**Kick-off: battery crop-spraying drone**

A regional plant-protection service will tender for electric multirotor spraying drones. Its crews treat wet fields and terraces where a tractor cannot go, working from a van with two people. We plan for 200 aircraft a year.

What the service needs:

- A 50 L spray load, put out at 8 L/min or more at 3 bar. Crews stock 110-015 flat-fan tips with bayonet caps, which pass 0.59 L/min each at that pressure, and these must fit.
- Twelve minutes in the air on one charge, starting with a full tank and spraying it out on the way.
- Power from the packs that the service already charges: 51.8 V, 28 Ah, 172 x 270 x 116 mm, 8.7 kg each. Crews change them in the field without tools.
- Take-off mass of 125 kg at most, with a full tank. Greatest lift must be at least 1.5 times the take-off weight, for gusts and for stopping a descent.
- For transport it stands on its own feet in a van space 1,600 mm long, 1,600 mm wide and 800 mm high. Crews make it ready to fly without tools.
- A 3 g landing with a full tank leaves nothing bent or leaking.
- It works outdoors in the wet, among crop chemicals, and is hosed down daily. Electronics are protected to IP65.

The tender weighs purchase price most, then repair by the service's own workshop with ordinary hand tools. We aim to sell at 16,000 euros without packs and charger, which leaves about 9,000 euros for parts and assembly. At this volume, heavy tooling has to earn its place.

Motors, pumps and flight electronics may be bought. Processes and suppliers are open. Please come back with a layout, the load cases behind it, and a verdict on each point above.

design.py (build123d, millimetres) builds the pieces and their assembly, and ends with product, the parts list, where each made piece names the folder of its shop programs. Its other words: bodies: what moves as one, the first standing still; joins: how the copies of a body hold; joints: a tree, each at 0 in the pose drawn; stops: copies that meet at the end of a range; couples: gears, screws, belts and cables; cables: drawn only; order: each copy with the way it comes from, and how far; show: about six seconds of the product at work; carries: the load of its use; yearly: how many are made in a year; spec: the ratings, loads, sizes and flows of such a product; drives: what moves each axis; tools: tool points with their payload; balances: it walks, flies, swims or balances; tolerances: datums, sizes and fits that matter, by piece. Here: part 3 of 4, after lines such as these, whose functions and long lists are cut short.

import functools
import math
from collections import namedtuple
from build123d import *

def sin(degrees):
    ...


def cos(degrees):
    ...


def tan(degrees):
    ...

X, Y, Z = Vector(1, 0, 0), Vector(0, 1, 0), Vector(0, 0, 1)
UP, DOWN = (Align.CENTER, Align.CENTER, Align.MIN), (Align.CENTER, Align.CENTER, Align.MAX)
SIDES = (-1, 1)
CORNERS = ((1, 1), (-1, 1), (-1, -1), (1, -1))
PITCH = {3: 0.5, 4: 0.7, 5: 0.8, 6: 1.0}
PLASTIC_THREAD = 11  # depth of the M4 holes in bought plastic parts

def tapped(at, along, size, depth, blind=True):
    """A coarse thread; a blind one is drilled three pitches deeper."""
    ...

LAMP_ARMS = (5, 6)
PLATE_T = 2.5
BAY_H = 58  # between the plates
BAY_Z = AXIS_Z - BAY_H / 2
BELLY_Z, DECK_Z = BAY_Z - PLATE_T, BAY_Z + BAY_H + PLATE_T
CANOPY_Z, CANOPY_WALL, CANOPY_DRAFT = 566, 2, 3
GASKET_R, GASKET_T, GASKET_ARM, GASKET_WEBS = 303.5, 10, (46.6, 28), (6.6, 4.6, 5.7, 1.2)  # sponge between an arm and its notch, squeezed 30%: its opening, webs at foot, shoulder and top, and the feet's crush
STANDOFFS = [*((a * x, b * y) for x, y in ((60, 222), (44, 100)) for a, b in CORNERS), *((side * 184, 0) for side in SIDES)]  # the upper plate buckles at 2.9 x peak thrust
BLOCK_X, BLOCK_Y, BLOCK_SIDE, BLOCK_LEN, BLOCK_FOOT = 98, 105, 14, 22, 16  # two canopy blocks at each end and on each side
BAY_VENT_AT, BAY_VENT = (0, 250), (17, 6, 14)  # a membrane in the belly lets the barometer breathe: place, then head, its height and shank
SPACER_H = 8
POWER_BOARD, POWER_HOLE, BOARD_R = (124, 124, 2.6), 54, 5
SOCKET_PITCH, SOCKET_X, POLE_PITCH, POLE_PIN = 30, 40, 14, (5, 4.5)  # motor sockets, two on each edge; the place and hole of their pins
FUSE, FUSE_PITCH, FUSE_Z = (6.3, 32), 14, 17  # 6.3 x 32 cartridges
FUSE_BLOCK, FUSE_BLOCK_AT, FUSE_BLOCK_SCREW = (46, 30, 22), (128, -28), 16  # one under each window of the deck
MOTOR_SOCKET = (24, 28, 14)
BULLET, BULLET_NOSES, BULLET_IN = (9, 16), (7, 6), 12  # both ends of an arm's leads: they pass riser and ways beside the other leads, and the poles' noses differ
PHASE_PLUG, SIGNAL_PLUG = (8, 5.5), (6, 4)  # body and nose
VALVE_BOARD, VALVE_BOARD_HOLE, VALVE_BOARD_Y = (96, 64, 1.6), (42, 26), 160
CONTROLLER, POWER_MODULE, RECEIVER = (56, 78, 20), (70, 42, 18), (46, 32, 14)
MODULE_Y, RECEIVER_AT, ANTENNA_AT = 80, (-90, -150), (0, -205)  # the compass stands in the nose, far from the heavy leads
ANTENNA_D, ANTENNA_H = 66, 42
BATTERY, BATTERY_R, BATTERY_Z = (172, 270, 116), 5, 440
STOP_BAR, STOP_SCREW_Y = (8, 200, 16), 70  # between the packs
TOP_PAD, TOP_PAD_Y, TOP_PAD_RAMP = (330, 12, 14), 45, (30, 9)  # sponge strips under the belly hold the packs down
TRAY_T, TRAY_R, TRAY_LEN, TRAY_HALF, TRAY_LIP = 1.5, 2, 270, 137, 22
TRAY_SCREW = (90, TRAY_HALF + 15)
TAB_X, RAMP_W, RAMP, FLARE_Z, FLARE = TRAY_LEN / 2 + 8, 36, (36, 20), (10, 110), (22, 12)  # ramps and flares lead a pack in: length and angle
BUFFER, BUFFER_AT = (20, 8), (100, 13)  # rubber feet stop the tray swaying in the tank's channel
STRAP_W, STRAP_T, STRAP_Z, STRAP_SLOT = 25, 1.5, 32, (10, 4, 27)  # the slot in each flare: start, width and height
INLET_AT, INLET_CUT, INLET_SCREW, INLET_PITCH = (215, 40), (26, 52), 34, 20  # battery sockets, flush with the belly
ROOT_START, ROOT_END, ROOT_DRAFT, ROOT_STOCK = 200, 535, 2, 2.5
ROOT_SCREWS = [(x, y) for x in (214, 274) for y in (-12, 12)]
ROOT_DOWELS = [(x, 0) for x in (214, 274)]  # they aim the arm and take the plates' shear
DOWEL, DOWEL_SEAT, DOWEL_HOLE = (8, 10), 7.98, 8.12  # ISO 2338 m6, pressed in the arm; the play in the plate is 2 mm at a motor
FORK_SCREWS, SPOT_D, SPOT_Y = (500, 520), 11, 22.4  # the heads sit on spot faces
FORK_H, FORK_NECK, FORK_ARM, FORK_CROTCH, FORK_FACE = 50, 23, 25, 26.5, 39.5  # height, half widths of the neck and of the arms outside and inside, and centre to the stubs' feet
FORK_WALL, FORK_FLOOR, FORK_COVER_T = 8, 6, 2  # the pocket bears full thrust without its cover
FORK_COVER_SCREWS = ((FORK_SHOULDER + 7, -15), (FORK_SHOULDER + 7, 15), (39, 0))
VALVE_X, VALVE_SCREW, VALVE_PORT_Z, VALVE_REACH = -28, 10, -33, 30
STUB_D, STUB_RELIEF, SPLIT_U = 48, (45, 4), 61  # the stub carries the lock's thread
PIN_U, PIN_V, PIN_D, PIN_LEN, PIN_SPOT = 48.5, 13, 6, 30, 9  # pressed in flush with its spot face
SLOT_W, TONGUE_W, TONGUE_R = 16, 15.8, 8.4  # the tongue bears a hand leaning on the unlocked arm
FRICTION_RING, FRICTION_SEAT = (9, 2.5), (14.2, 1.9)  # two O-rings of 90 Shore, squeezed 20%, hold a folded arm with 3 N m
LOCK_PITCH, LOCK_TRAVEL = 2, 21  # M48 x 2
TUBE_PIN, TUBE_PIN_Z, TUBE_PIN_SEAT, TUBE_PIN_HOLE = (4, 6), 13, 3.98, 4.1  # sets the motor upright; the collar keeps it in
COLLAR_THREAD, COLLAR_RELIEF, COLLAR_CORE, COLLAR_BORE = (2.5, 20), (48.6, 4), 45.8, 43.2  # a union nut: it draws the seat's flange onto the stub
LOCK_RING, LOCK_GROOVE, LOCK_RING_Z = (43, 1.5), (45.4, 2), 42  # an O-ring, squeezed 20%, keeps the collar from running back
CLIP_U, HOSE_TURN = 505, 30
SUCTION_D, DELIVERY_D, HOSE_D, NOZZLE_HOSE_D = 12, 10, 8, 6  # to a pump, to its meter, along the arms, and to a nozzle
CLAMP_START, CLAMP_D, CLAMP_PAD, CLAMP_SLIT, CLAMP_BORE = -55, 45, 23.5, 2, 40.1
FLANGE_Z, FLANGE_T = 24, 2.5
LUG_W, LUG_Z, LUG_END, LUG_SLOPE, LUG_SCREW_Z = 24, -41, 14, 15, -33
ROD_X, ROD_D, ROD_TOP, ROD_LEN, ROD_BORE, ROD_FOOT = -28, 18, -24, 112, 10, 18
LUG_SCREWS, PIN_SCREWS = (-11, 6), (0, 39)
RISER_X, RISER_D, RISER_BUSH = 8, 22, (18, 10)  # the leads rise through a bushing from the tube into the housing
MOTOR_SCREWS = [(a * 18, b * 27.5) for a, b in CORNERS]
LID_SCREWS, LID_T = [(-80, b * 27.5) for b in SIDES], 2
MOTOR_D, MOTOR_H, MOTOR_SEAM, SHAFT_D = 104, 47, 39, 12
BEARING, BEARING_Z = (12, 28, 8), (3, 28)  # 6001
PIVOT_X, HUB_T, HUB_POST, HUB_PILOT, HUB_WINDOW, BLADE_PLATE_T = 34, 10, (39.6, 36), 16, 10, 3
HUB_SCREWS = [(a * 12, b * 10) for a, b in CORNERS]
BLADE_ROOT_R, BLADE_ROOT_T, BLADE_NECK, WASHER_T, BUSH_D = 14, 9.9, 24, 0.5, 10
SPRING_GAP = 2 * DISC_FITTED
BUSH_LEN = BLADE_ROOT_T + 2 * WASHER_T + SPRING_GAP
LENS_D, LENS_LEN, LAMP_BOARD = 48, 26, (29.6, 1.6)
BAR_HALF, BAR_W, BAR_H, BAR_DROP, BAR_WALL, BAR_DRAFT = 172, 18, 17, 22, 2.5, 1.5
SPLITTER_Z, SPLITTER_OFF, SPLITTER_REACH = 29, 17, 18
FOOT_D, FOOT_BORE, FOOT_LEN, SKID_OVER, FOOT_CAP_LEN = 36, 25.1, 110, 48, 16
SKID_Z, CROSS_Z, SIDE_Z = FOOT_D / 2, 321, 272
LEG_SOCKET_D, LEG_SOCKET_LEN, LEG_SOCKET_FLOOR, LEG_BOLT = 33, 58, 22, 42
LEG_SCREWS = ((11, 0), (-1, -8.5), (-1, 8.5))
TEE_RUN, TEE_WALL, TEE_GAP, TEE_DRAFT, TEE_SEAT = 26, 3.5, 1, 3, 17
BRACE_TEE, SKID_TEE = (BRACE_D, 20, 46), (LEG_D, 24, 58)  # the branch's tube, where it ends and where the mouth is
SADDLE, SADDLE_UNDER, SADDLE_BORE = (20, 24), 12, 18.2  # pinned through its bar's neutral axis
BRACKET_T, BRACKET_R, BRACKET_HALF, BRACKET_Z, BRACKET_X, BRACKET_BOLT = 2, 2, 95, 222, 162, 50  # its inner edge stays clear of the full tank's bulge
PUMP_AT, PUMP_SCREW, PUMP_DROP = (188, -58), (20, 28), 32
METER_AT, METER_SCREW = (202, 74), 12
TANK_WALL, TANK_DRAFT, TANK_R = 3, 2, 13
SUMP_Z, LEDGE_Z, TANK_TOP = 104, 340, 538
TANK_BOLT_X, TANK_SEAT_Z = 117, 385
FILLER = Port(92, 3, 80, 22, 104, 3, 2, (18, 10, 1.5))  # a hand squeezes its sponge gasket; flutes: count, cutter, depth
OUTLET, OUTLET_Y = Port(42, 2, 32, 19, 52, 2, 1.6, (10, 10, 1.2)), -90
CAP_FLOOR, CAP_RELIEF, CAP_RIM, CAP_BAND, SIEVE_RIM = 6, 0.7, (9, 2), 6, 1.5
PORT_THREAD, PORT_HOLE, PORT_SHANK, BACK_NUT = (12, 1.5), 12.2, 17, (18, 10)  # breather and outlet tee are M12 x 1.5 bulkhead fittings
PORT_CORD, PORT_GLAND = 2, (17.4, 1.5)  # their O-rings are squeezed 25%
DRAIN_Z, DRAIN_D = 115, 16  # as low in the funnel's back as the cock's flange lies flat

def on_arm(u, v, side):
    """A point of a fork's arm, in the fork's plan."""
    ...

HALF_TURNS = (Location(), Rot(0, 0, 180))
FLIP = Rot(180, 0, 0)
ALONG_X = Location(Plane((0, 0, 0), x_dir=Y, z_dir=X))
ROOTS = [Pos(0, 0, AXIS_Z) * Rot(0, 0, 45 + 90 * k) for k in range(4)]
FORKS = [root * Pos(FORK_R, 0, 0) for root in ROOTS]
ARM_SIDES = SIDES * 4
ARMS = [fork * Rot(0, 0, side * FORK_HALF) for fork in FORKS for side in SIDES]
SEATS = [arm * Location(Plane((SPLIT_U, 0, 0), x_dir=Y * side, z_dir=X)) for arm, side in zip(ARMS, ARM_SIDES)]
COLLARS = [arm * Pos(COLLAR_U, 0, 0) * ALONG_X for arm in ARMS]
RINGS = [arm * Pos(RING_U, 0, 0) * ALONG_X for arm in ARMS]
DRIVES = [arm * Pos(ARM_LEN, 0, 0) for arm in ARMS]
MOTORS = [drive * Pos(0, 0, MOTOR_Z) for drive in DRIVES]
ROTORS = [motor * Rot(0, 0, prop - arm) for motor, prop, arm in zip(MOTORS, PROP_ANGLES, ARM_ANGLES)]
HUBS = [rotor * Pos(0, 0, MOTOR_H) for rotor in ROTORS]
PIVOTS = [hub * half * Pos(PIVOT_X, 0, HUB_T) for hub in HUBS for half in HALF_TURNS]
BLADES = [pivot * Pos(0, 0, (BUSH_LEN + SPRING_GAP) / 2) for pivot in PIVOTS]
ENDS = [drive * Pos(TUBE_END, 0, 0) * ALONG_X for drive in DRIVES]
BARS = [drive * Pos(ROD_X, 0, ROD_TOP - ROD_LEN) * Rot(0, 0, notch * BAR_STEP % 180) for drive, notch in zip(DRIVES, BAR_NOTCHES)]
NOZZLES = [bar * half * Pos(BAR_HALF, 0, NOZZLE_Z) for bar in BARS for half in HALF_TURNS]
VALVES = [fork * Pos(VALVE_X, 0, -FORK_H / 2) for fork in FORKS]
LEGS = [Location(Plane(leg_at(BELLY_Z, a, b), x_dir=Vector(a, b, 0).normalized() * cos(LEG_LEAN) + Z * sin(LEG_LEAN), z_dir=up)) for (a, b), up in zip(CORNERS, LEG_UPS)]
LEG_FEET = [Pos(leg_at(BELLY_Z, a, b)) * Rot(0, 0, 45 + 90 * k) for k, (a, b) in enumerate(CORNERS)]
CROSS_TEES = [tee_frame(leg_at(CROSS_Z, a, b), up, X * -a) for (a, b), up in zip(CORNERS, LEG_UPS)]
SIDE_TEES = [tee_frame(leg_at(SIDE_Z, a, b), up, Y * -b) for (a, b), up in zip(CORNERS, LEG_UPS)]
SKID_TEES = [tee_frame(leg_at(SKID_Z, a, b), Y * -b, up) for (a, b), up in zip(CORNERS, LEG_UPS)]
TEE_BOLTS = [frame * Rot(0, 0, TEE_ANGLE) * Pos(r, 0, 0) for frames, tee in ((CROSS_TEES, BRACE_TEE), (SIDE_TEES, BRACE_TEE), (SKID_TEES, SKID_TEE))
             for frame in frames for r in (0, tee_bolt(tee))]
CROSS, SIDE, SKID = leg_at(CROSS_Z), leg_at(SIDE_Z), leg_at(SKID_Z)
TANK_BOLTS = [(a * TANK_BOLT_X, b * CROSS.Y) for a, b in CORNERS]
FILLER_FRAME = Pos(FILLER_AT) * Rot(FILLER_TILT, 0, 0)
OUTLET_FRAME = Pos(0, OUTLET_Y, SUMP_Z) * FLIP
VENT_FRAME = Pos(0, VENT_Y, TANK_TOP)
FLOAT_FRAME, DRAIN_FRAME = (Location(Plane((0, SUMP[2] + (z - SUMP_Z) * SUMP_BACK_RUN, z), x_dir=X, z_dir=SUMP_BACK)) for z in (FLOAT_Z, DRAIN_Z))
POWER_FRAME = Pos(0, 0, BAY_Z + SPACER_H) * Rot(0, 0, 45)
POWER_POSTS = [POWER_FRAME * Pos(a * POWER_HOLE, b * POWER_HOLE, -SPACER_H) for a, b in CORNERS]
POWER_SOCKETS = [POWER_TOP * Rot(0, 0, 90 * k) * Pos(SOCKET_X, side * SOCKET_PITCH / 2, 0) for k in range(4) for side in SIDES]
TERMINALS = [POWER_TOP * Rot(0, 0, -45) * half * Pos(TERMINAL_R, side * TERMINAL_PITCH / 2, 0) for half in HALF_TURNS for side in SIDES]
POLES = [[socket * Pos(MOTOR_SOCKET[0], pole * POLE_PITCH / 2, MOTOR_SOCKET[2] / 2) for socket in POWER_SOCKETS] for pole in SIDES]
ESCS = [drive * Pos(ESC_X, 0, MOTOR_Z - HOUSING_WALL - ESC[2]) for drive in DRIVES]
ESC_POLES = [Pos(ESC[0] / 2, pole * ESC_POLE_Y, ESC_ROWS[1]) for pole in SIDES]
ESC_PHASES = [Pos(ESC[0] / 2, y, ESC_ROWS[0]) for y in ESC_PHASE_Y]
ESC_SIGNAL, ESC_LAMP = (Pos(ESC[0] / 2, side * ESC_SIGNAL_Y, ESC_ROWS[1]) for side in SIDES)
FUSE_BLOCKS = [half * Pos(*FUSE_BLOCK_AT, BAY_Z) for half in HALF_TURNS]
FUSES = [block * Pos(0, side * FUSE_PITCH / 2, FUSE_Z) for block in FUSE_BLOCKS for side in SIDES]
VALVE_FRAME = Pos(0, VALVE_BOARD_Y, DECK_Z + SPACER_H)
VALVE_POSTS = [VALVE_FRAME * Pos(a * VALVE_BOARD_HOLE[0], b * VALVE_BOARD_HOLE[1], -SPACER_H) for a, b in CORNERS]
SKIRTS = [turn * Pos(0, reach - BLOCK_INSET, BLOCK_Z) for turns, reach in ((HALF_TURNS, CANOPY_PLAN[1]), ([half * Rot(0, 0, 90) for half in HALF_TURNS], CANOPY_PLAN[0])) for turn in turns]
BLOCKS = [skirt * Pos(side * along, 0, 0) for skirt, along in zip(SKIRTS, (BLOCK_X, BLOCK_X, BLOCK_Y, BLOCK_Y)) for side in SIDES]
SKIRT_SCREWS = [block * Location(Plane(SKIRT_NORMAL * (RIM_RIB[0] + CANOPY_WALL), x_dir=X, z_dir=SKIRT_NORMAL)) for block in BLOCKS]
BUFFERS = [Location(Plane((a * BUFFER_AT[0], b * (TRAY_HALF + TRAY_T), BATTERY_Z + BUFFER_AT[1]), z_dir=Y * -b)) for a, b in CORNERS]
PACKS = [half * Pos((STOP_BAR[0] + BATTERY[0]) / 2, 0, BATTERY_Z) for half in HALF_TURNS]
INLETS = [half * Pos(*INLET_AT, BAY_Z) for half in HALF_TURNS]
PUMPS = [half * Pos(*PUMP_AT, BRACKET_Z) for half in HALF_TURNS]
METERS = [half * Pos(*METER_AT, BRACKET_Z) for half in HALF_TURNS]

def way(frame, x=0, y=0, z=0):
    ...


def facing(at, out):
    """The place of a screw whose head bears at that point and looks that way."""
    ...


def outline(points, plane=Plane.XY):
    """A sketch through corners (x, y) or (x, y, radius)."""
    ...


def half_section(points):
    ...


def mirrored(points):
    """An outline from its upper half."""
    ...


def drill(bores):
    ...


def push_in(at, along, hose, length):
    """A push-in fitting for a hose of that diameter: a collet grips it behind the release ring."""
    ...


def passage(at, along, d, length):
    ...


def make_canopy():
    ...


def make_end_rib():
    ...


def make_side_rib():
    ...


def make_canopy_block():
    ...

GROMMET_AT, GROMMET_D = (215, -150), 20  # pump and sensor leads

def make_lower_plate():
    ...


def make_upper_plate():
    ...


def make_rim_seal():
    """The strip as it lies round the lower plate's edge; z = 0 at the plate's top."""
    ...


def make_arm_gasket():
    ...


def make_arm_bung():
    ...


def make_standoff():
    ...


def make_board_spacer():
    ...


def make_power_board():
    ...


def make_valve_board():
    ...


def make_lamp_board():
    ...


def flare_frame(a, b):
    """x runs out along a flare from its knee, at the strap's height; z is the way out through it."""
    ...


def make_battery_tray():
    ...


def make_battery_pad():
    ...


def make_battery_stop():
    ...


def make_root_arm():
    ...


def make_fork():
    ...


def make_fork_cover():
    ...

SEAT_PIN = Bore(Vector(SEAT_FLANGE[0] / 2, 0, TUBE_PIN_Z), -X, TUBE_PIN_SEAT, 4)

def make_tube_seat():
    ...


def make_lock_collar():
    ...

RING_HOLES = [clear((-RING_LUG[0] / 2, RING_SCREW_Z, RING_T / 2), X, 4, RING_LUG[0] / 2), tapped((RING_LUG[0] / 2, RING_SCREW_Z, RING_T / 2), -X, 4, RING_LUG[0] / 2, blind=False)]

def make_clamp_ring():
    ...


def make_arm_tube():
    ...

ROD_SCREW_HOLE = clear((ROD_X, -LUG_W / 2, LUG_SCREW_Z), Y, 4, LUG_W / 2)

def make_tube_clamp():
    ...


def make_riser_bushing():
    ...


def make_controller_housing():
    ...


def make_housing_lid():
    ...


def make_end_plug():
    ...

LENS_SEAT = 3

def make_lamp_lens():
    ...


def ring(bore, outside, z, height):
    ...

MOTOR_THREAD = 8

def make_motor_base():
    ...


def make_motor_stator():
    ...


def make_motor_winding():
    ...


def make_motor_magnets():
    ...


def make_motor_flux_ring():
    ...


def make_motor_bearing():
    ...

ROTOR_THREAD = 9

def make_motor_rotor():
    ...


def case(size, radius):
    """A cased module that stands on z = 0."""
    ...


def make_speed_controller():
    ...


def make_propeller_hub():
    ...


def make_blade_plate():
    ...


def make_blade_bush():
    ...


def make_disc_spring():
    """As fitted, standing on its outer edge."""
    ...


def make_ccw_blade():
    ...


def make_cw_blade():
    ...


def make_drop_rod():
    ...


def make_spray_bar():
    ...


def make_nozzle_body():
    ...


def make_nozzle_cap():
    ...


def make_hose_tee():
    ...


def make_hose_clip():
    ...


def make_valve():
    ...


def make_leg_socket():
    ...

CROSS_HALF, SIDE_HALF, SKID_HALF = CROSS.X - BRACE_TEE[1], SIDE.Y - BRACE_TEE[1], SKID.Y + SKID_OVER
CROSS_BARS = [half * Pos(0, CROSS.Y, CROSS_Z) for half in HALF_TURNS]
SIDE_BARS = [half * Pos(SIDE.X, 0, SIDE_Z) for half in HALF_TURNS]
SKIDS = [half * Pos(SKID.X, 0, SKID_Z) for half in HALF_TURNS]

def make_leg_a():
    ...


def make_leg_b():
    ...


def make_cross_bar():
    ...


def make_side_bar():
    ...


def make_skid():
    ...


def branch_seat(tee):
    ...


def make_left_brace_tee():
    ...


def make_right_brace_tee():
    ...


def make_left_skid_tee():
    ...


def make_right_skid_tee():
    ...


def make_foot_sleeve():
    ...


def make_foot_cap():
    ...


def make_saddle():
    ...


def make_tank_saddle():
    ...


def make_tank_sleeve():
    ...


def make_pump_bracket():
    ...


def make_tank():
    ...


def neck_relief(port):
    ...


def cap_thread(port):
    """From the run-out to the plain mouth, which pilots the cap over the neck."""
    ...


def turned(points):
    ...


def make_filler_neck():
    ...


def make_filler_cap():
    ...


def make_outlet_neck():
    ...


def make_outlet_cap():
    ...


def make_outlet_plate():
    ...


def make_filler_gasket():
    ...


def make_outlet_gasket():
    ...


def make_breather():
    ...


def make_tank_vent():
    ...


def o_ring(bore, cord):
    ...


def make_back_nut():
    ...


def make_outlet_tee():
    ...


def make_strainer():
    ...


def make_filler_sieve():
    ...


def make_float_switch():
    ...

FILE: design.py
def make_drain_cock():
    """Shut, with its lever across; a hose goes on its tail."""
    r = DRAIN_D / 2
    with BuildPart() as cock:
        revolve(half_section([(0, 8), (5, 8), (5, -TANK_WALL - 4), (r - 1, -TANK_WALL - 4), (r + 0.5, -TANK_WALL - 0.3), (r, -TANK_WALL - 0.3), (r, 0), (r + 3, 0), (r + 3, 5),
                              (9, 5), (9, 26), (6.5, 26), (6.5, 46), (5, 46), (5, 24), (0, 24)]), Axis.Z)
        with Locations((0, 8, 16)):
            Box(6, 8, 6, align=(Align.CENTER, Align.MIN, Align.CENTER))
        with Locations((12, 16, 16)):
            Box(36, 3, 10)
    return cock.part


PUMP_PORT_Y, PUMP_REACH, PUMP_INLET = -42, 42, Vector(-1, 0, -1).normalized()


def make_pump():
    axis = Plane((0, 0, -PUMP_DROP), x_dir=X, z_dir=-Y)
    with BuildPart() as pump:
        with BuildSketch():
            RectangleRounded(2 * PUMP_SCREW[0] + 12, 2 * PUMP_SCREW[1] + 12, 5)
        extrude(amount=-PLASTIC_THREAD)
        with Locations(axis.offset(-60)):
            Cylinder(27, 80, align=UP)
        with BuildSketch(axis.offset(20)):
            RectangleRounded(58, 58, 14)
        extrude(amount=38)
        with Locations(axis.offset(58)):
            Cone(20, 16, 6, align=UP)
        push_in((0, PUMP_PORT_Y, -PUMP_DROP), PUMP_INLET, SUCTION_D, PUMP_REACH + 6)
        push_in((0, PUMP_PORT_Y, -PUMP_DROP), X, DELIVERY_D, PUMP_REACH)
        passage((0, PUMP_PORT_Y, -PUMP_DROP), PUMP_INLET, 8, PUMP_REACH + 6)
        passage((-3, PUMP_PORT_Y, -PUMP_DROP), X, 6.5, PUMP_REACH + 3)
        drill([tapped((a * PUMP_SCREW[0], b * PUMP_SCREW[1], 0), -Z, 4, PLASTIC_THREAD, blind=False) for a, b in CORNERS])
    return pump.part


METER_PORT_Z, METER_REACH, METER_FORK = -24, 32, 7


def make_flow_meter():
    with BuildPart() as meter:
        with BuildSketch():
            RectangleRounded(36, 40, 6)
        extrude(amount=-42)
        ports = [(0, -Y, DELIVERY_D), *((side * METER_FORK, Y, HOSE_D) for side in SIDES)]
        for x, along, hose in ports:
            push_in((x, 0, METER_PORT_Z), along, hose, METER_REACH)
        for x, along, hose in ports:
            passage((x, 0, METER_PORT_Z), along, hose - 3, METER_REACH)
        passage((0, 0, METER_PORT_Z - 4), Z, 24, 8)
        drill([tapped((side * METER_SCREW, 0, 0), -Z, 4, PLASTIC_THREAD, blind=False) for side in SIDES])
    return meter.part


# ---------------------------------------------------------------- bought electrics
def make_battery():
    with BuildPart() as pack:
        Box(*BATTERY, align=UP)
        fillet(pack.edges(), BATTERY_R)
        with BuildSketch(Plane.XY.offset(BATTERY[2] - 30)):
            with Locations((BATTERY[0] / 2, -75)):
                RectangleRounded(48, 84, 8)
                RectangleRounded(34, 68, 4, mode=Mode.SUBTRACT)
        extrude(amount=16)
    return pack.part


def make_battery_strap():
    """Each half is sewn round the bar of a flare; they are buckled across the pack's face."""
    face, t, reach = STOP_BAR[0] / 2 + BATTERY[0], STRAP_T, 11
    turn, bar = BATTERY[1] / 2 - BATTERY_R * (1 - tan(22.5)), FLARE[0] - sum(STRAP_SLOT[:2])
    band = [(face, turn, BATTERY_R), (face - reach, turn + reach), (face - reach + t * cos(45), turn + reach + t * sin(45)), (face + t, turn + t * tan(22.5), BATTERY_R + t)]
    with BuildPart() as strap:
        extrude(outline(mirrored(band), Plane.XY.offset(STRAP_Z)), STRAP_W / 2, both=True)
        with Locations((face, -60, STRAP_Z)):
            Box(9, 62, STRAP_W + 8, align=(Align.MIN, Align.CENTER, Align.CENTER))
        for b in SIDES:
            with Locations(flare_frame(1, b) * Pos(FLARE[0] - bar / 2, 0, TRAY_T / 2)):
                Box(bar + 2 * t, STRAP_W, TRAY_T + 2 * t)
                Box(bar, STRAP_W, TRAY_T, mode=Mode.SUBTRACT)
    return strap.part


INLET_H, INLET_LEAD_Z, INLET_MOUTH = 32, 22, (20, 44, 16)


def make_battery_socket():
    with BuildPart() as socket:
        with BuildSketch():
            RectangleRounded(INLET_CUT[0] + 6, 2 * INLET_SCREW + 10, 4)
        extrude(amount=PLASTIC_THREAD)
        with BuildSketch(Plane.XY.offset(-PLATE_T)):
            RectangleRounded(INLET_CUT[0] - 0.6, INLET_CUT[1] - 0.6, 3)
        extrude(amount=PLATE_T + INLET_H)
        extrude(outline(keyway(*INLET_MOUTH[:2]), Plane.XY.offset(-PLATE_T)), INLET_MOUTH[2], dir=Z, mode=Mode.SUBTRACT)
        drill([tapped((0, side * INLET_SCREW, 0), Z, 4, PLASTIC_THREAD, blind=False) for side in SIDES])
    return socket.part


def keyway(w, l):
    """A plug's outline: two cut corners let it in one way only."""
    return [(w / 2, -l / 2), (w / 2, l / 2 - 3), (w / 2 - 3, l / 2), (3 - w / 2, l / 2), (-w / 2, l / 2 - 3), (-w / 2, -l / 2)]


PLUG_GRIP = 26


def make_battery_plug():
    w, l, deep = INLET_MOUTH
    with BuildPart() as plug:
        extrude(outline(keyway(w, l)), deep, dir=Z)
        extrude(outline(keyway(w + 5, l + 5)), PLUG_GRIP, dir=-Z)
        with Locations([(0, side * (l + 5) / 2, -4) for side in SIDES]):
            Box(10, 6, 16, align=DOWN)  # the latch's buttons
    return plug.part


def make_motor_socket():
    with BuildPart() as socket:
        Box(*MOTOR_SOCKET, align=(Align.MIN, Align.CENTER, Align.MIN))
        for pole, nose in zip(SIDES, BULLET_NOSES):
            passage((MOTOR_SOCKET[0], pole * POLE_PITCH / 2, MOTOR_SOCKET[2] / 2), -X, nose, BULLET_IN)
    return socket.part


def bullet(d, nose):
    """x = 0 at the socket's mouth."""
    with BuildPart() as plug:
        with Locations(Plane.YZ):
            Cylinder(nose / 2, BULLET_IN, align=DOWN)
            Cylinder(d / 2, BULLET[1], align=UP)
    return plug.part


def make_motor_plug():
    return bullet(BULLET[0], BULLET_NOSES[0])


def make_return_plug():
    return bullet(BULLET[0], BULLET_NOSES[1])


def make_phase_plug():
    return bullet(*PHASE_PLUG)


def make_signal_plug():
    return bullet(*SIGNAL_PLUG)


FUSE_CAP = 6


def make_fuse():
    d, length = FUSE
    with BuildPart() as fuse:
        with Locations(Plane.YZ):
            Cylinder(d / 2 - 0.3, length)
            with Locations([(0, 0, side * (length - FUSE_CAP) / 2) for side in SIDES]):
                Cylinder(d / 2, FUSE_CAP)
    return fuse.part


def make_fuse_block():
    """Two pairs of clips between barriers, with an end stop behind each."""
    (length, width, high), (d, fuse) = FUSE_BLOCK, FUSE
    with BuildPart() as block:
        with BuildSketch():
            RectangleRounded(length, width, 3)
        extrude(amount=high)
        with Locations([(0, side * FUSE_PITCH / 2, PLASTIC_THREAD) for side in SIDES]):
            Box(fuse + 0.4, FUSE_PITCH - 2, high, align=UP, mode=Mode.SUBTRACT)
        with BuildSketch(Plane.YZ) as clips:
            with Locations([(side * FUSE_PITCH / 2, FUSE_Z) for side in SIDES]):
                with Locations((0, PLASTIC_THREAD - FUSE_Z)):
                    Rectangle(d + 1.2, FUSE_Z - PLASTIC_THREAD + 1.6, align=(Align.CENTER, Align.MIN))
                Circle(d / 2, mode=Mode.SUBTRACT)
        for side in SIDES:
            extrude(Pos(side * (fuse - FUSE_CAP) / 2, 0, 0) * clips.sketch, FUSE_CAP / 2, both=True)
        drill([tapped((side * FUSE_BLOCK_SCREW, 0, 0), Z, 4, PLASTIC_THREAD, blind=False) for side in SIDES])
    return block.part


def make_bay_vent():
    """z = 0 under the plate; its O-ring lies in its head."""
    head, high, shank = BAY_VENT
    return turned([(0, -high), (head / 2, -high, 2), (head / 2, 0), (PORT_THREAD[0] / 2, 0), (PORT_THREAD[0] / 2, shank), (3.5, shank), (3.5, -2), (0, -2)])


TERMINAL, TERMINAL_LUG, TERMINAL_Z, TERMINAL_HEAD, BOOT_WALL = (18, 18, 32), (15, 26), 24, (13, 5.3), 1.2


def make_battery_terminal():
    with BuildPart() as terminal:
        Box(*TERMINAL, align=UP)
        with Locations(Plane((0, 0, TERMINAL_Z), z_dir=X)):
            Cylinder(TERMINAL_LUG[0] / 2, TERMINAL_LUG[1], align=UP)
        with BuildSketch(Plane.XY.offset(TERMINAL[2])):
            RegularPolygon(TERMINAL_HEAD[0] / 2, 6, major_radius=False)
        extrude(amount=TERMINAL_HEAD[1])
    return terminal.part


def make_terminal_boot():
    """Open below; its snout straddles the lug."""
    with BuildPart() as boot:
        for wall, mode in ((BOOT_WALL, Mode.ADD), (0, Mode.SUBTRACT)):
            r = TERMINAL_LUG[0] / 2 + wall
            Box(TERMINAL[0] + 2 * wall, TERMINAL[1] + 2 * wall, TERMINAL[2] + TERMINAL_HEAD[1] + wall, align=UP, mode=mode)
            snout = [(r, TERMINAL_Z - r if wall else 0), (r, TERMINAL_Z + r, r - 1)]
            extrude(outline(snout + [(-p[0], *p[1:]) for p in reversed(snout)], Plane.YZ), TERMINAL_LUG[1], dir=X, mode=mode)
    return boot.part

def make_flight_controller():
    with BuildPart() as controller:
        add(case(CONTROLLER, 5))
        with Locations([(side * CONTROLLER[0] / 2, 0, CONTROLLER[2] / 2) for side in SIDES]):
            Box(4, CONTROLLER[1] - 14, 8)  # rows of keyed sockets
    return controller.part


def make_antenna():
    r = ANTENNA_D / 2
    return turned([(0, 0), (20, 0), (20, 3), (5, 6), (5, ANTENNA_H - 16), (r, ANTENNA_H - 16), (r, ANTENNA_H, 8), (0, ANTENNA_H)])


def make_tray_buffer():
    d, high = BUFFER
    return turned([(0, 0), (d / 2, 0), (0.42 * d, -high), (0, -high)])


def make_grommet():
    r = GROMMET_D / 2
    return turned([(r - 2.5, -2.5), (r - 0.5, -2.5), (r + 0.7, 0), (r, 0), (r, PLATE_T), (r + 3, PLATE_T), (r + 3, PLATE_T + 2), (r - 2.5, PLATE_T + 2)])


# ---------------------------------------------------------------- standard parts
CAP_HEADS = {4: (7, 4, 3), 5: (8.5, 5, 4), 6: (10, 6, 5)}  # ISO 4762: head, its height, key
BUTTON_HEADS = {3: (5.7, 1.65, 2), 4: (7.6, 2.2, 2.5), 5: (9.5, 2.75, 3), 6: (10.5, 3.3, 4)}  # ISO 7380
NUTS = {4: (7, 3.2, 5), 5: (8, 4.7, 6.3)}  # ISO 10511: flats, height of the hexagon, height in all


@functools.cache
def screw(d, length, button=False):
    head, high, key = (BUTTON_HEADS if button else CAP_HEADS)[d]
    crown = [(head / 2, 0.15 * high), (0.42 * head, 0.5 * high), (0.62 * key, high)] if button else [(head / 2, 0.9 * high), (0.45 * head, high)]
    with BuildPart() as part:
        revolve(half_section([(0, -length), (0.39 * d, -length), (d / 2, 0.11 * d - length), (d / 2, 0), (head / 2, 0), *crown, (0, high)]), Axis.Z)
        with BuildSketch(Plane.XY.offset(high)):
            RegularPolygon(key / 2, 6, major_radius=False)
        extrude(amount=-0.55 * high, mode=Mode.SUBTRACT)
    return part.part


@functools.cache
def nut(d):
    flats, hexagon, high = NUTS[d]
    with BuildPart() as part:
        with BuildSketch():
            RegularPolygon(flats / 2, 6, major_radius=False)
        extrude(amount=hexagon)
        Cylinder(0.45 * flats, high, align=UP)
        passage((0, 0, 0), Z, d, high)
    return part.part


def dowel(d, length):
    r, lead = d / 2, 0.1 * d
    return turned([(0, 0), (r - lead, 0), (r, lead), (r, length - lead), (r - lead, length), (0, length)])


TEE_SEATS = [seat for tee in (BRACE_TEE, BRACE_TEE, SKID_TEE) for _ in CORNERS for seat in (TEE_SEAT, branch_seat(tee))]
TEE_HEADS = [frame * (FLIP if way(frame, z=1).Z < 0 else Location()) for frame in TEE_BOLTS]
LONG_TEES = [n for n, seat in enumerate(TEE_SEATS) if seat > 15]
SHORT_TEES = [n for n, seat in enumerate(TEE_SEATS) if seat <= 15]
TANK_SADDLES = [Pos(x, y, CROSS_Z) * HALF_TURNS[y < 0] for x, y in TANK_BOLTS]
BRACKET_SADDLES = [bar * Pos(0, side * BRACKET_BOLT, 0) * Rot(0, 0, 90) * FLIP for bar in SIDE_BARS for side in SIDES]
LEG_BOLTS = [leg * facing((0, 0, -LEG_BOLT), Y * a * b * -1) for leg, (a, b) in zip(LEGS, CORNERS)]
SKID_ENDS = [facing((a * SKID.X, 0, SKID_Z), Y * b) for a, b in CORNERS]

if __name__ == "__main__":
    canopy, canopy_block, lower_plate, upper_plate = make_canopy(), make_canopy_block(), make_lower_plate(), make_upper_plate()
    standoff, board_spacer, battery_tray, tray_buffer, grommet = make_standoff(), make_board_spacer(), make_battery_tray(), make_tray_buffer(), make_grommet()
    power_board, valve_board, lamp_board = make_power_board(), make_valve_board(), make_lamp_board()
    battery, battery_pad, battery_strap, battery_socket, battery_plug = make_battery(), make_battery_pad(), make_battery_strap(), make_battery_socket(), make_battery_plug()
    rim_seal, arm_gasket, arm_bung, riser_bushing, power_module = make_rim_seal(), make_arm_gasket(), make_arm_bung(), make_riser_bushing(), case(POWER_MODULE, 4)
    motor_socket, motor_plug, return_plug, battery_terminal, terminal_boot = make_motor_socket(), make_motor_plug(), make_return_plug(), make_battery_terminal(), make_terminal_boot()
    end_rib, side_rib, fuse_block, fuse, phase_plug, signal_plug = make_end_rib(), make_side_rib(), make_fuse_block(), make_fuse(), make_phase_plug(), make_signal_plug()
    root_arm, fork, fork_cover, valve = make_root_arm(), make_fork(), make_fork_cover(), make_valve()
    root_dowel, fold_pin, tube_pin = dowel(*DOWEL), dowel(PIN_D, PIN_LEN), dowel(*TUBE_PIN)
    port_seal, friction_ring, lock_ring, disc_spring = o_ring(PORT_THREAD[0], PORT_CORD), o_ring(*FRICTION_RING), o_ring(*LOCK_RING), make_disc_spring()
    tube_seat, lock_collar, clamp_ring, arm_tube, hose_clip = make_tube_seat(), make_lock_collar(), make_clamp_ring(), make_arm_tube(), make_hose_clip()
    tube_clamp, controller_housing, housing_lid, speed_controller = make_tube_clamp(), make_controller_housing(), make_housing_lid(), make_speed_controller()
    end_plug, lamp_lens = make_end_plug(), make_lamp_lens()
    motor_base, motor_stator, motor_winding = make_motor_base(), make_motor_stator(), make_motor_winding()
    motor_bearing, motor_magnets, motor_flux_ring, motor_rotor = make_motor_bearing(), make_motor_magnets(), make_motor_flux_ring(), make_motor_rotor()
    propeller_hub, blade_plate, blade_bush, cw_blade, ccw_blade = make_propeller_hub(), make_blade_plate(), make_blade_bush(), make_cw_blade(), make_ccw_blade()
    drop_rod, spray_bar, hose_tee, nozzle_body, nozzle_cap = make_drop_rod(), make_spray_bar(), make_hose_tee(), make_nozzle_body(), make_nozzle_cap()
    leg_socket, leg_a, leg_b, cross_bar, side_bar, skid = make_leg_socket(), make_leg_a(), make_leg_b(), make_cross_bar(), make_side_bar(), make_skid()
    left_brace_tee, right_brace_tee, left_skid_tee, right_skid_tee = make_left_brace_tee(), make_right_brace_tee(), make_left_skid_tee(), make_right_skid_tee()
    foot_sleeve, foot_cap, saddle, tank_saddle, tank_sleeve = make_foot_sleeve(), make_foot_cap(), make_saddle(), make_tank_saddle(), make_tank_sleeve()
    pump_bracket, pump, flow_meter, back_nut = make_pump_bracket(), make_pump(), make_flow_meter(), make_back_nut()
    blade_washer, washer_m5, washer_m6 = ring(BUSH_D + 0.2, 2 * BLADE_ROOT_R - 4, 0, WASHER_T), ring(5.3, 10, 0, 1), ring(6.4, 18, 0, 1.6)
    filler_seat, outlet_seat = FILLER_FRAME * Pos(0, 0, FILLER.height + FILLER.squeezed), OUTLET_FRAME * Pos(0, 0, OUTLET.height + OUTLET.squeezed)
    assembly = Compound(children=[
        Location() * make_tank(),  # Tank-1
        FILLER_FRAME * make_filler_neck(),  # Filler neck-1
        FILLER_FRAME * make_filler_sieve(),  # Filler sieve-1
        filler_seat * make_filler_gasket(),  # Filler gasket-1
        filler_seat * make_filler_cap(),  # Filler cap-1
        filler_seat * Pos(0, 0, CAP_FLOOR) * make_breather(),  # Breather-1
        OUTLET_FRAME * make_outlet_neck(),  # Outlet neck-1
        OUTLET_FRAME * make_strainer(),  # Strainer-1
        outlet_seat * make_outlet_gasket(),  # Outlet gasket-1
        outlet_seat * make_outlet_cap(),  # Outlet cap-1
        outlet_seat * make_outlet_plate(),  # Outlet plate-1
        outlet_seat * Pos(0, 0, CAP_FLOOR) * make_outlet_tee(),  # Outlet tee-1
        *[place * Pos(0, 0, CAP_FLOOR - PORT_GLAND[1] / 2) * port_seal for place in (filler_seat, outlet_seat)],  # Port seal
        *[place * back_nut for place in (filler_seat, outlet_seat, Pos(*BAY_VENT_AT, BAY_Z) * FLIP)],  # Back nut
        FLOAT_FRAME * make_float_switch(),  # Float switch-1
        DRAIN_FRAME * make_drain_cock(),  # Drain cock-1
        VENT_FRAME * make_tank_vent(),  # Tank vent-1
        *[place * saddle for place in BRACKET_SADDLES],  # Saddle
        *[place * tank_saddle for place in TANK_SADDLES],  # Tank saddle
        *[place * facing(Y * SADDLE[1] / 2, Y) * screw(4, 30) for place in TANK_SADDLES],  # Saddle bolt
        *[place * facing(Y * -SADDLE[1] / 2, -Y) * nut(4) for place in TANK_SADDLES],  # Saddle nut
        *[Pos(x, y, LEDGE_Z) * tank_sleeve for x, y in TANK_BOLTS],  # Tank sleeve
        *[Pos(x, y, TANK_SEAT_Z) * washer_m6 for x, y in TANK_BOLTS],  # Tank washer
        *[Pos(x, y, TANK_SEAT_Z + 1.6) * screw(6, 55) for x, y in TANK_BOLTS],  # Tank bolt, thread lock
        *[place * cross_bar for place in CROSS_BARS],  # Cross bar
        *[place * side_bar for place in SIDE_BARS],  # Side bar
        *[place * skid for place in SKIDS],  # Skid
        *[place * leg_a for place in LEGS[0::2]],  # Leg A
        *[place * leg_b for place in LEGS[1::2]],  # Leg B
        *[place * left_brace_tee for place in CROSS_TEES + SIDE_TEES],  # Left brace tee
        *[place * FLIP * right_brace_tee for place in CROSS_TEES + SIDE_TEES],  # Right brace tee
        *[place * left_skid_tee for place in SKID_TEES],  # Left skid tee
        *[place * FLIP * right_skid_tee for place in SKID_TEES],  # Right skid tee
        *[place * Pos(0, 0, SKID.Y - TEE_RUN - FOOT_LEN - 1) * foot_sleeve for place in SKID_ENDS],  # Foot sleeve
        *[place * Pos(0, 0, SKID_HALF) * foot_cap for place in SKID_ENDS],  # Foot cap
        *[TEE_HEADS[n] * Pos(0, 0, TEE_SEATS[n]) * screw(4, 40) for n in LONG_TEES],  # Tee bolt
        *[TEE_HEADS[n] * Pos(0, 0, TEE_SEATS[n]) * screw(4, 35) for n in SHORT_TEES],  # Brace bolt
        *[TEE_HEADS[n] * FLIP * Pos(0, 0, TEE_SEATS[n]) * nut(4) for n in LONG_TEES + SHORT_TEES],  # Tee nut
        *[place * leg_socket for place in LEGS],  # Leg socket
        *[place * Pos(0, 0, LEG_SOCKET_D / 2) * screw(4, 40) for place in LEG_BOLTS],  # Leg bolt
        *[place * FLIP * Pos(0, 0, LEG_SOCKET_D / 2) * nut(4) for place in LEG_BOLTS],  # Leg nut
        *[place * Pos(x, y, PLATE_T) * screw(5, 12) for place in LEG_FEET for x, y in LEG_SCREWS],  # Leg screw, thread lock
        *[half * pump_bracket for half in HALF_TURNS],  # Pump bracket
        *[place * facing(Y * SADDLE[1] / 2, Y) * screw(4, 35) for place in BRACKET_SADDLES],  # Bracket bolt
        *[place * facing(Y * (-SADDLE[1] / 2 - BRACKET_T), -Y) * nut(4) for place in BRACKET_SADDLES],  # Bracket nut
        *[place * pump for place in PUMPS],  # Pump
        *[place * Pos(a * PUMP_SCREW[0], b * PUMP_SCREW[1], BRACKET_T) * screw(4, 12, True) for place in PUMPS for a, b in CORNERS],  # Pump screw, locking patch
        *[place * flow_meter for place in METERS],  # Flow meter
        *[place * Pos(side * METER_SCREW, 0, BRACKET_T) * screw(4, 12, True) for place in METERS for side in SIDES],  # Meter screw, locking patch
        Pos(0, 0, BELLY_Z) * lower_plate,  # Lower plate-1
        Pos(0, 0, BAY_Z) * rim_seal,  # Rim seal-1
        Pos(0, 0, BATTERY_Z) * battery_tray,  # Battery tray-1
        Pos(0, 0, BATTERY_Z) * make_battery_stop(),  # Battery stop-1
        *[Pos(0, side * STOP_SCREW_Y, BATTERY_Z - TRAY_T) * FLIP * screw(4, 12, True) for side in SIDES],  # Stop screw, thread lock
        *[Pos(a * TRAY_SCREW[0], b * TRAY_SCREW[1], BELLY_Z - TRAY_T) * FLIP * screw(5, 12) for a, b in CORNERS],  # Tray screw
        *[Pos(a * TRAY_SCREW[0], b * TRAY_SCREW[1], BAY_Z) * nut(5) for a, b in CORNERS],  # Tray nut
        *[place * tray_buffer for place in BUFFERS],  # Tray buffer
        *[half * Pos(0, TOP_PAD_Y, BELLY_Z) * Rot(-90, 0, 0) * battery_pad for half in HALF_TURNS],  # Battery pad
        *[place * battery for place in PACKS],  # Battery
        *[half * Pos(0, 0, BATTERY_Z) * battery_strap for half in HALF_TURNS],  # Battery strap
        *[place * battery_socket for place in INLETS],  # Battery socket
        *[place * Pos(0, side * INLET_SCREW, -PLATE_T) * FLIP * screw(4, 12, True) for place in INLETS for side in SIDES],  # Socket screw, locking patch
        *[place * Pos(0, 0, -PLATE_T) * battery_plug for place in INLETS],  # Battery plug
        *[half * Pos(*GROMMET_AT, BELLY_Z) * grommet for half in HALF_TURNS],  # Grommet
        Pos(*BAY_VENT_AT, BELLY_Z) * make_bay_vent(),  # Bay vent-1
        *[place * fuse_block for place in FUSE_BLOCKS],  # Fuse block
        *[place * Pos(side * FUSE_BLOCK_SCREW, 0, -PLATE_T) * FLIP * screw(4, 12, True) for place in FUSE_BLOCKS for side in SIDES],  # Holder screw, locking patch
        *[place * fuse for place in FUSES],  # Fuse
        POWER_FRAME * power_board,  # Power board-1
        *[place * motor_socket for place in POWER_SOCKETS],  # Motor socket
        *[place * motor_plug for place in POLES[0] + [esc * ESC_POLES[0] for esc in ESCS]],  # Motor plug
        *[place * return_plug for place in POLES[1] + [esc * ESC_POLES[1] for esc in ESCS]],  # Return plug
        *[place * battery_terminal for place in TERMINALS],  # Battery terminal
        *[place * terminal_boot for place in TERMINALS],  # Terminal boot
        VALVE_FRAME * valve_board,  # Valve board-1
        *[place * board_spacer for place in POWER_POSTS + VALVE_POSTS],  # Board spacer
        *[place * Pos(0, 0, -PLATE_T) * FLIP * screw(4, 20, True) for place in POWER_POSTS + VALVE_POSTS],  # Board screw
        *[place * Pos(0, 0, SPACER_H + t) * nut(4) for posts, t in ((POWER_POSTS, POWER_BOARD[2]), (VALVE_POSTS, VALVE_BOARD[2])) for place in posts],  # Board nut
        *[Pos(x, y, BAY_Z) * standoff for x, y in STANDOFFS],  # Standoff
        *[Pos(x, y, z) * turn * screw(4, 10) for z, turn in ((BELLY_Z, FLIP), (DECK_Z, Location())) for x, y in STANDOFFS],  # Standoff screw, thread lock
        Pos(0, 0, BAY_Z + BAY_H) * upper_plate,  # Upper plate-1
        Pos(0, 0, DECK_Z) * make_flight_controller(),  # Flight controller-1
        *[half * Pos(0, MODULE_Y, DECK_Z) * power_module for half in HALF_TURNS],  # Power module
        Pos(*RECEIVER_AT, DECK_Z) * case(RECEIVER, 3),  # Receiver-1
        Pos(*ANTENNA_AT, DECK_Z) * make_antenna(),  # GNSS antenna-1
        Location() * canopy,  # Canopy-1
        *[place * end_rib for place in SKIRTS[:2]],  # End rib
        *[place * Rot(CANOPY_DRAFT, 0, 0) * side_rib for place in SKIRTS[2:]],  # Side rib
        *[place * canopy_block for place in BLOCKS],  # Canopy block
        *[place * Pos(0, -BLOCK_FOOT, -BLOCK_SIDE / 2 - PLATE_T) * FLIP * screw(4, 10) for place in BLOCKS],  # Block screw, thread lock
        *[place * screw(4, 16, True) for place in SKIRT_SCREWS],  # Canopy screw, locking patch
        *[place * root_arm for place in ROOTS],  # Root arm
        *[place * turn * Pos(x, y, BAY_H / 2 + PLATE_T) * screw(6, 12, True) for turn in (FLIP, Location()) for place in ROOTS for x, y in ROOT_SCREWS],  # Root screw, thread lock
        *[place * turn * Pos(x, y, BAY_H / 2 + PLATE_T - DOWEL[1]) * root_dowel for turn in (FLIP, Location()) for place in ROOTS for x, y in ROOT_DOWELS],  # Root dowel
        *[place * Pos(GASKET_R, 0, 0) * ALONG_X * arm_gasket for place in ROOTS],  # Arm gasket
        *[place * Pos(ROOT_START, 0, 0) * ALONG_X * arm_bung for place in ROOTS],  # Arm bung
        *[place * fork for place in FORKS],  # Fork
        *[place * facing((x, side * SPOT_Y, 0), Y * side) * screw(5, 12, True) for place in ROOTS for side in SIDES for x in FORK_SCREWS],  # Fork screw, thread lock
        *[place * Pos(0, 0, FORK_H / 2) * fork_cover for place in FORKS],  # Fork cover
        *[place * Pos(x, y, FORK_H / 2 + FORK_COVER_T) * screw(4, 8, True) for place in FORKS for x, y in FORK_COVER_SCREWS],  # Cover screw, thread lock
        *[place * valve for place in VALVES],  # Solenoid valve
        *[place * Pos(0, side * VALVE_SCREW, FORK_FLOOR) * screw(4, 16, True) for place in VALVES for side in SIDES],  # Valve screw, locking patch
        *[place * Pos(PIN_U, side * PIN_V, -PIN_LEN / 2) * fold_pin for place, side in zip(ARMS, ARM_SIDES)],  # Fold pin
        *[place * tube_seat for place in SEATS],  # Tube seat
        *[place * Pos(PIN_U, side * PIN_V, end * (SLOT_W + TONGUE_W - 2 * FRICTION_SEAT[1]) / 4) * friction_ring for place, side in zip(ARMS, ARM_SIDES) for end in SIDES],  # Friction ring
        *[place * facing(SEAT_PIN.at - X * 0.2, -X) * tube_pin for place in SEATS],  # Tube pin
        *[place * lock_collar for place in COLLARS],  # Lock collar
        *[place * Pos(0, 0, LOCK_RING_Z) * lock_ring for place in COLLARS],  # Lock ring
        *[place * clamp_ring for place in RINGS],  # Clamp ring
        *[place * facing(RING_HOLES[0].at, -X) * screw(4, 16) for place in RINGS],  # Ring screw, thread lock
        *[place * arm_tube for place in DRIVES],  # Arm tube
        *[place * Pos(CLIP_U, 0, 0) * Rot(side * HOSE_TURN, 0, 0) * ALONG_X * hose_clip for place, side in zip(ARMS, ARM_SIDES)],  # Hose clip
        *[place * tube_clamp for place in DRIVES],  # Tube clamp
        *[place * Pos(RISER_X, 0, FLANGE_Z) * riser_bushing for place in DRIVES],  # Riser bushing
        *[place * facing((x, -LUG_W / 2, LUG_SCREW_Z), -Y) * screw(4, 25) for place in DRIVES for x in LUG_SCREWS],  # Clamp screw, thread lock
        *[place * facing((x, side * CLAMP_PAD, 0), Y * side) * screw(3, 8, True) for place in DRIVES for side in SIDES for x in PIN_SCREWS],  # Pin screw, locking patch
        *[place * end_plug for i, place in enumerate(ENDS) if i not in LAMP_ARMS],  # End plug
        *[ENDS[i] * lamp_lens for i in LAMP_ARMS],  # Lamp lens
        *[ENDS[i] * Pos(0, 0, LENS_SEAT - LAMP_BOARD[1]) * lamp_board for i in LAMP_ARMS],  # Lamp board
        *[place * Pos(0, 0, FLANGE_Z) * controller_housing for place in DRIVES],  # Controller housing
        *[place * speed_controller for place in ESCS],  # Speed controller
        *[place * socket * phase_plug for place in ESCS for socket in ESC_PHASES],  # Phase plug
        *[place * signal_plug for place in [esc * ESC_SIGNAL for esc in ESCS] + [ESCS[i] * ESC_LAMP for i in LAMP_ARMS]],  # Signal plug
        *[place * Pos(0, 0, FLANGE_Z - LID_T) * housing_lid for place in DRIVES],  # Housing lid
        *[place * Pos(x, y, FLANGE_Z - LID_T) * FLIP * screw(4, 8, True) for place in DRIVES for x, y in LID_SCREWS],  # Lid screw, thread lock
        *[place * Pos(x, y, FLANGE_Z - FLANGE_T) * FLIP * screw(4, 35) for place in DRIVES for x, y in MOTOR_SCREWS],  # Motor screw, thread lock
        *[place * motor_base for place in MOTORS],  # Motor base
        *[place * motor_stator for place in MOTORS],  # Motor stator
        *[place * motor_winding for place in MOTORS],  # Motor winding
        *[place * Pos(0, 0, z) * motor_bearing for place in MOTORS for z in BEARING_Z],  # Motor bearing
        *[place * motor_rotor for place in ROTORS],  # Motor rotor
        *[place * motor_flux_ring for place in ROTORS],  # Motor flux ring
        *[place * motor_magnets for place in ROTORS],  # Motor magnets
        *[place * propeller_hub for place in HUBS],  # Propeller hub
        *[place * Pos(0, 0, HUB_T + BUSH_LEN) * blade_plate for place in HUBS],  # Blade plate
        *[place * Pos(x, y, HUB_T + BUSH_LEN + BLADE_PLATE_T) * screw(4, 35, True) for place in HUBS for x, y in HUB_SCREWS],  # Hub screw, thread lock
        *[place * blade_bush for place in PIVOTS],  # Blade bush
        *[place * turn * disc_spring for turn in (Location(), Pos(0, 0, SPRING_GAP) * FLIP) for place in PIVOTS],  # Disc spring
        *[place * Pos(0, 0, z) * blade_washer for z in (SPRING_GAP, BUSH_LEN - WASHER_T) for place in PIVOTS],  # Blade washer
        *[place * Pos(0, 0, BUSH_LEN + BLADE_PLATE_T) * screw(6, 25, True) for place in PIVOTS],  # Pivot screw, thread lock
        *[place * cw_blade for n, place in enumerate(BLADES) if n // 2 % 2 == 0],  # CW blade
        *[place * ccw_blade for n, place in enumerate(BLADES) if n // 2 % 2 == 1],  # CCW blade
        *[place * Pos(ROD_X, 0, ROD_TOP - ROD_LEN) * drop_rod for place in DRIVES],  # Drop rod
        *[place * facing(ROD_SCREW_HOLE.at, -Y) * screw(4, 20) for place in DRIVES],  # Rod screw, thread lock
        *[place * Pos(0, 0, SPLITTER_Z) * hose_tee for place in BARS],  # Hose tee
        *[place * spray_bar for place in BARS],  # Spray bar
        *[place * Pos(0, 0, -BAR_WALL - 1) * washer_m5 for place in BARS],  # Bar washer
        *[place * Pos(0, 0, -BAR_WALL - 1) * FLIP * screw(5, 12) for place in BARS],  # Bar screw, locking patch
        *[place * nozzle_body for place in NOZZLES],  # Nozzle body
        *[place * nozzle_cap for place in NOZZLES],  # Nozzle cap
        *[place * Pos(0, 0, BAR_WALL) * screw(4, 12, True) for place in NOZZLES],  # Nozzle screw, locking patch
    ])


# ---------------------------------------------------------------- the product
ARM_NUMBERS, FOUR, TWO = range(8), range(4), range(2)
BLACK, CARBON, STEEL = "#1b1c1e anodised", "#26282b paint", "stainless steel"
ALU = "aluminium 6061-T6"


def made(name, material, finish, **more):
    return {name: {"folder": name.lower().replace(" ", "_"), "material": material, "finish": finish, **more}}


def bought(name, what, finish, grams, material=None, **more):
    return {name: {"bought": what, "finish": finish, "grams": grams, **({"material": material} if material else {}), **more}}


def standard(what, *names):
    return {name: {"bought": what, "finish": STEEL, "material": "stainless steel 304"} for name in names}


def thread(male, d, pitch, start, end):
    return {"male": male, "d": d, "pitch": pitch, "from": list(Vector(start)), "to": list(Vector(end))}


def sockets(places, z0, z1):
    return [thread(False, 4, PITCH[4], (x, y, z0), (x, y, z1)) for x, y in places]


def port_threads(port):
    neck = [thread(True, port.thread, port.pitch, (0, 0, neck_relief(port)), (0, 0, port.height))]
    return neck, [thread(False, port.thread, port.pitch, *((0, 0, z) for z in cap_thread(port)))]


MOTOR = "brushless outrunner motor 9620, 100 rpm/V, 14S, 5 kW peak, sensorless"
NOZZLE = "flat-fan nozzle 110-015 with bayonet cap, anti-drip check valve and 6 mm push-in fitting"
PIECES = {
    **made("Tank", "HDPE", "#e4e6ee plastic"), **made("Canopy", "ASA", "#f4601a plastic"), **made("End rib", "ASA", "#f4601a plastic"), **made("Side rib", "ASA", "#f4601a plastic"),
    **made("Filler neck", "HDPE", "#e4e6ee plastic", threads=port_threads(FILLER)[0]), **made("Filler cap", "PP", "black plastic", threads=port_threads(FILLER)[1]),
    **made("Outlet neck", "HDPE", "#e4e6ee plastic", threads=port_threads(OUTLET)[0]), **made("Outlet cap", "PP", "black plastic", threads=port_threads(OUTLET)[1]),
    **made("Outlet plate", "PP", "black plastic"), **made("Outlet gasket", "rubber FKM", "black rubber"),
    **made("Filler gasket", "foam", "black foam"), **made("Arm gasket", "foam", "black foam"), **made("Arm bung", "foam", "black foam"), **made("Battery pad", "foam", "black foam"),  # closed-cell EPDM sponge
    **made("Saddle", ALU, BLACK), **made("Tank saddle", ALU, BLACK), **made("Tank sleeve", ALU, BLACK), **made("Cross bar", ALU, BLACK), **made("Side bar", ALU, BLACK), **made("Skid", ALU, BLACK),
    **made("Leg A", ALU, BLACK), **made("Leg B", ALU, BLACK), **made("Leg socket", ALU, BLACK),
    **made("Left brace tee", "PA6-GF30", "black plastic"), **made("Right brace tee", "PA6-GF30", "black plastic"),
    **made("Left skid tee", "PA6-GF30", "black plastic"), **made("Right skid tee", "PA6-GF30", "black plastic"),
    **made("Foot sleeve", "rubber EPDM", "#2c2e30 rubber"), **made("Foot cap", "rubber EPDM", "black rubber"),
    **made("Pump bracket", "aluminium 5052-H32", BLACK), **made("Battery tray", "aluminium 5052-H32", BLACK), **made("Battery stop", ALU, BLACK),

    **made("Lower plate", ALU, BLACK), **made("Upper plate", ALU, BLACK), **made("Standoff", ALU, "#a8141c anodised"),
    **made("Board spacer", ALU, "#a8141c anodised"), **made("Canopy block", ALU, BLACK),
    **made("Power board", "FR4", "green"), **made("Valve board", "FR4", "green"), **made("Lamp board", "FR4", "white"),
    **made("Root arm", "aluminium A356", CARBON), **made("Fork cover", ALU, BLACK), **made("Tube seat", ALU, BLACK),
    **made("Fork", ALU, BLACK, threads=[thread(True, STUB_D, LOCK_PITCH, on_arm(FORK_FACE + STUB_RELIEF[1], 0, side), on_arm(SPLIT_U, 0, side)) for side in SIDES]),
    **made("Lock collar", ALU, BLACK, threads=[thread(False, STUB_D, LOCK_PITCH, *((0, 0, z) for z in COLLAR_THREAD))]),
    **made("Clamp ring", ALU, BLACK), **made("Arm tube", ALU, "#26282b anodised"), **made("Tube clamp", "aluminium 6063-T6", BLACK),
    **made("Controller housing", ALU, BLACK), **made("Housing lid", ALU, BLACK), **made("End plug", "PA6", "black plastic"), **made("Lamp lens", "PC", "clear"),
    **made("Propeller hub", ALU, BLACK), **made("Blade plate", ALU, BLACK), **made("Blade bush", "stainless steel 17-4 PH", STEEL),  # hardened at 550 °C
    **made("Drop rod", ALU, BLACK), **made("Spray bar", "PA6-GF30", "#232426 plastic"),
    **bought("Motor base", MOTOR, BLACK, 150, ALU, threads=sockets(MOTOR_SCREWS, 0, MOTOR_THREAD)),
    **bought("Motor stator", MOTOR, "steel", 300, "electrical steel M270-35A"), **bought("Motor winding", MOTOR, "copper", 180, "copper"),
    **bought("Motor bearing", MOTOR, STEEL, 21, "stainless steel 420"), **bought("Motor magnets", MOTOR, "nickel", 60),
    **bought("Motor flux ring", MOTOR, "#1b1c1e paint", 130, "steel DC01"),
    **bought("Motor rotor", MOTOR, BLACK, 95, ALU, threads=sockets(HUB_SCREWS, MOTOR_H, MOTOR_H - ROTOR_THREAD)),
    **bought("Speed controller", "potted FOC speed controller 14S 120 A with bullet sockets for supply and phases, and 12 V lamp output", "dark grey plastic", 130),
    **bought("CW blade", "folding propeller blade 36 x 11.5 in, clockwise, carbon-filled nylon", "#565c64 plastic", 105, "PA6-GF30"),
    **bought("CCW blade", "folding propeller blade 36 x 11.5 in, anticlockwise, carbon-filled nylon", "#565c64 plastic", 105, "PA6-GF30"),
    **bought("Blade washer", "glass-filled PTFE thrust washer 10.2 x 24 x 0.5", "black plastic", 0.4, "PTFE"),
    **bought("Disc spring", "disc spring DIN 2093 C 20, 20 x 10.2 x 0.5, 1.15 free", STEEL, 0.9, "stainless spring steel 301"),
    **bought("Nozzle body", NOZZLE, "black plastic", 22, "PP", threads=sockets([(0, 0)], 0, -PLASTIC_THREAD)), **bought("Nozzle cap", NOZZLE, "#c01824 plastic", 8, "acetal (POM)"),
    **bought("Hose tee", "push-in tee 8-6-6 with clip for 18 mm rod", "black plastic", 9, "acetal (POM)"),
    **bought("Hose clip", "hose clip for 40 mm tube", "black plastic", 1.3, "PA6"),
    **bought("Solenoid valve", "solenoid shut-off valve 12 V 4 W, normally closed, one inlet and two outlets with 8 mm push-in fittings", "black plastic", 60, "PP", threads=sockets([(0, side * VALVE_SCREW) for side in SIDES], 0, -PLASTIC_THREAD)),
    **bought("Pump", "brushless diaphragm pump 14S 100 W, 8 L/min free flow, with 6 bar bypass valve and push-in fittings", "black plastic", 550, "PP", threads=sockets([(a * PUMP_SCREW[0], b * PUMP_SCREW[1]) for a, b in CORNERS], 0, -PLASTIC_THREAD)),
    **bought("Flow meter", "turbine flow meter 0.5 to 8 L/min with Hall output and push-in fittings", "black plastic", 50, "PP", threads=sockets([(side * METER_SCREW, 0) for side in SIDES], 0, -PLASTIC_THREAD)),
    **bought("Float switch", "side-mounted float switch with compression seal", "white plastic", 20, "PP"),
    **bought("Drain cock", "quarter-turn drain cock with 13 mm hose tail and compression seal, for a 16 mm hole", "black plastic", 10, "PP"),
    **bought("Strainer", "suction strainer basket 50 mesh", "white plastic", 7, "PP"),
    **bought("Filler sieve", "filler sieve basket 18 mesh for an 80 mm neck", "white plastic", 22, "PP"),
    **bought("Breather", "bulkhead tank breather valve M12 x 1.5", "white plastic", 4, "PP", threads=[thread(True, *PORT_THREAD, (0, 0, -2), (0, 0, -PORT_SHANK))]),
    **bought("Back nut", "back nut M12 x 1.5", "white plastic", 1.5, "PP", threads=[thread(False, *PORT_THREAD, (0, 0, 0), (0, 0, -BACK_NUT[1]))]),
    **bought("Tank vent", "push-in tank vent valve with sealing bead, for a 12 mm hole", "white plastic", 2, "PP"),
    "Port seal": {"bought": "ORING 12x2", "finish": "black rubber", "material": "rubber FKM"},
    "Friction ring": {"bought": "ORING 9x2.5", "finish": "black rubber", "material": "rubber FKM"},
    "Lock ring": {"bought": "ORING 43x1.5", "finish": "black rubber", "material": "rubber FKM"},
    **bought("Rim seal", "self-adhesive closed-cell EPDM sponge strip, L section, 1.8 m", "black foam", 14, "foam"),
    **bought("Riser bushing", "cable bushing for a 22 mm hole", "black plastic", 1.8, "PA6"),
    **bought("Outlet tee", "push-in bulkhead tee M12 x 1.5 for 12 mm hose", "black plastic", 14, "acetal (POM)", threads=[thread(True, *PORT_THREAD, (0, 0, -2), (0, 0, -PORT_SHANK))]),
    **bought("Battery", "hard-case lithium battery 14S 51.8 V 28 Ah with protection board and thermistor", "dark grey plastic", 8700),
    **bought("Battery strap", "webbing strap 25 mm with side-release buckle", "black fabric", 28, "fabric"),
    **bought("Battery socket", "sealed anti-spark panel socket, two poles, 300 A, 500 A for 30 s", "black plastic", 85, threads=sockets([(0, side * INLET_SCREW) for side in SIDES], 0, PLASTIC_THREAD)),
    **bought("Battery plug", "sealed anti-spark plug with latch, two poles, 300 A, 500 A for 30 s", "black plastic", 70),
    **bought("Battery terminal", "solder-in power terminal M8 with 25 pins and ring lug, 300 A, 500 A for 30 s", "tin", 60, "copper"),
    **bought("Terminal boot", "insulating boot for an M8 terminal", "black rubber", 5, "silicone"),
    **bought("Motor socket", "board socket for a 7 and a 6 mm bullet plug, 150 A", "black plastic", 18),
    **bought("Motor plug", "sleeved 7 mm bullet plug 150 A, plus pole", "red plastic", 5), **bought("Return plug", "sleeved 6 mm bullet plug 150 A, minus pole", "black plastic", 4),
    **bought("Phase plug", "sleeved 5.5 mm bullet plug 120 A", "black plastic", 3), **bought("Signal plug", "keyed round three-pole plug with latch, 2 A", "black plastic", 0.6),
    **bought("Fuse", "sand-filled ceramic fuse 6.3 x 32, 5 A, breaks 10 kA at 125 V DC", "white plastic", 3),
    **bought("Fuse block", "two-way clip block for 6.3 x 32 fuses, 300 V 15 A, with leads", "black plastic", 22, "PBT-GF30 V0", threads=sockets([(side * FUSE_BLOCK_SCREW, 0) for side in SIDES], 0, PLASTIC_THREAD)),
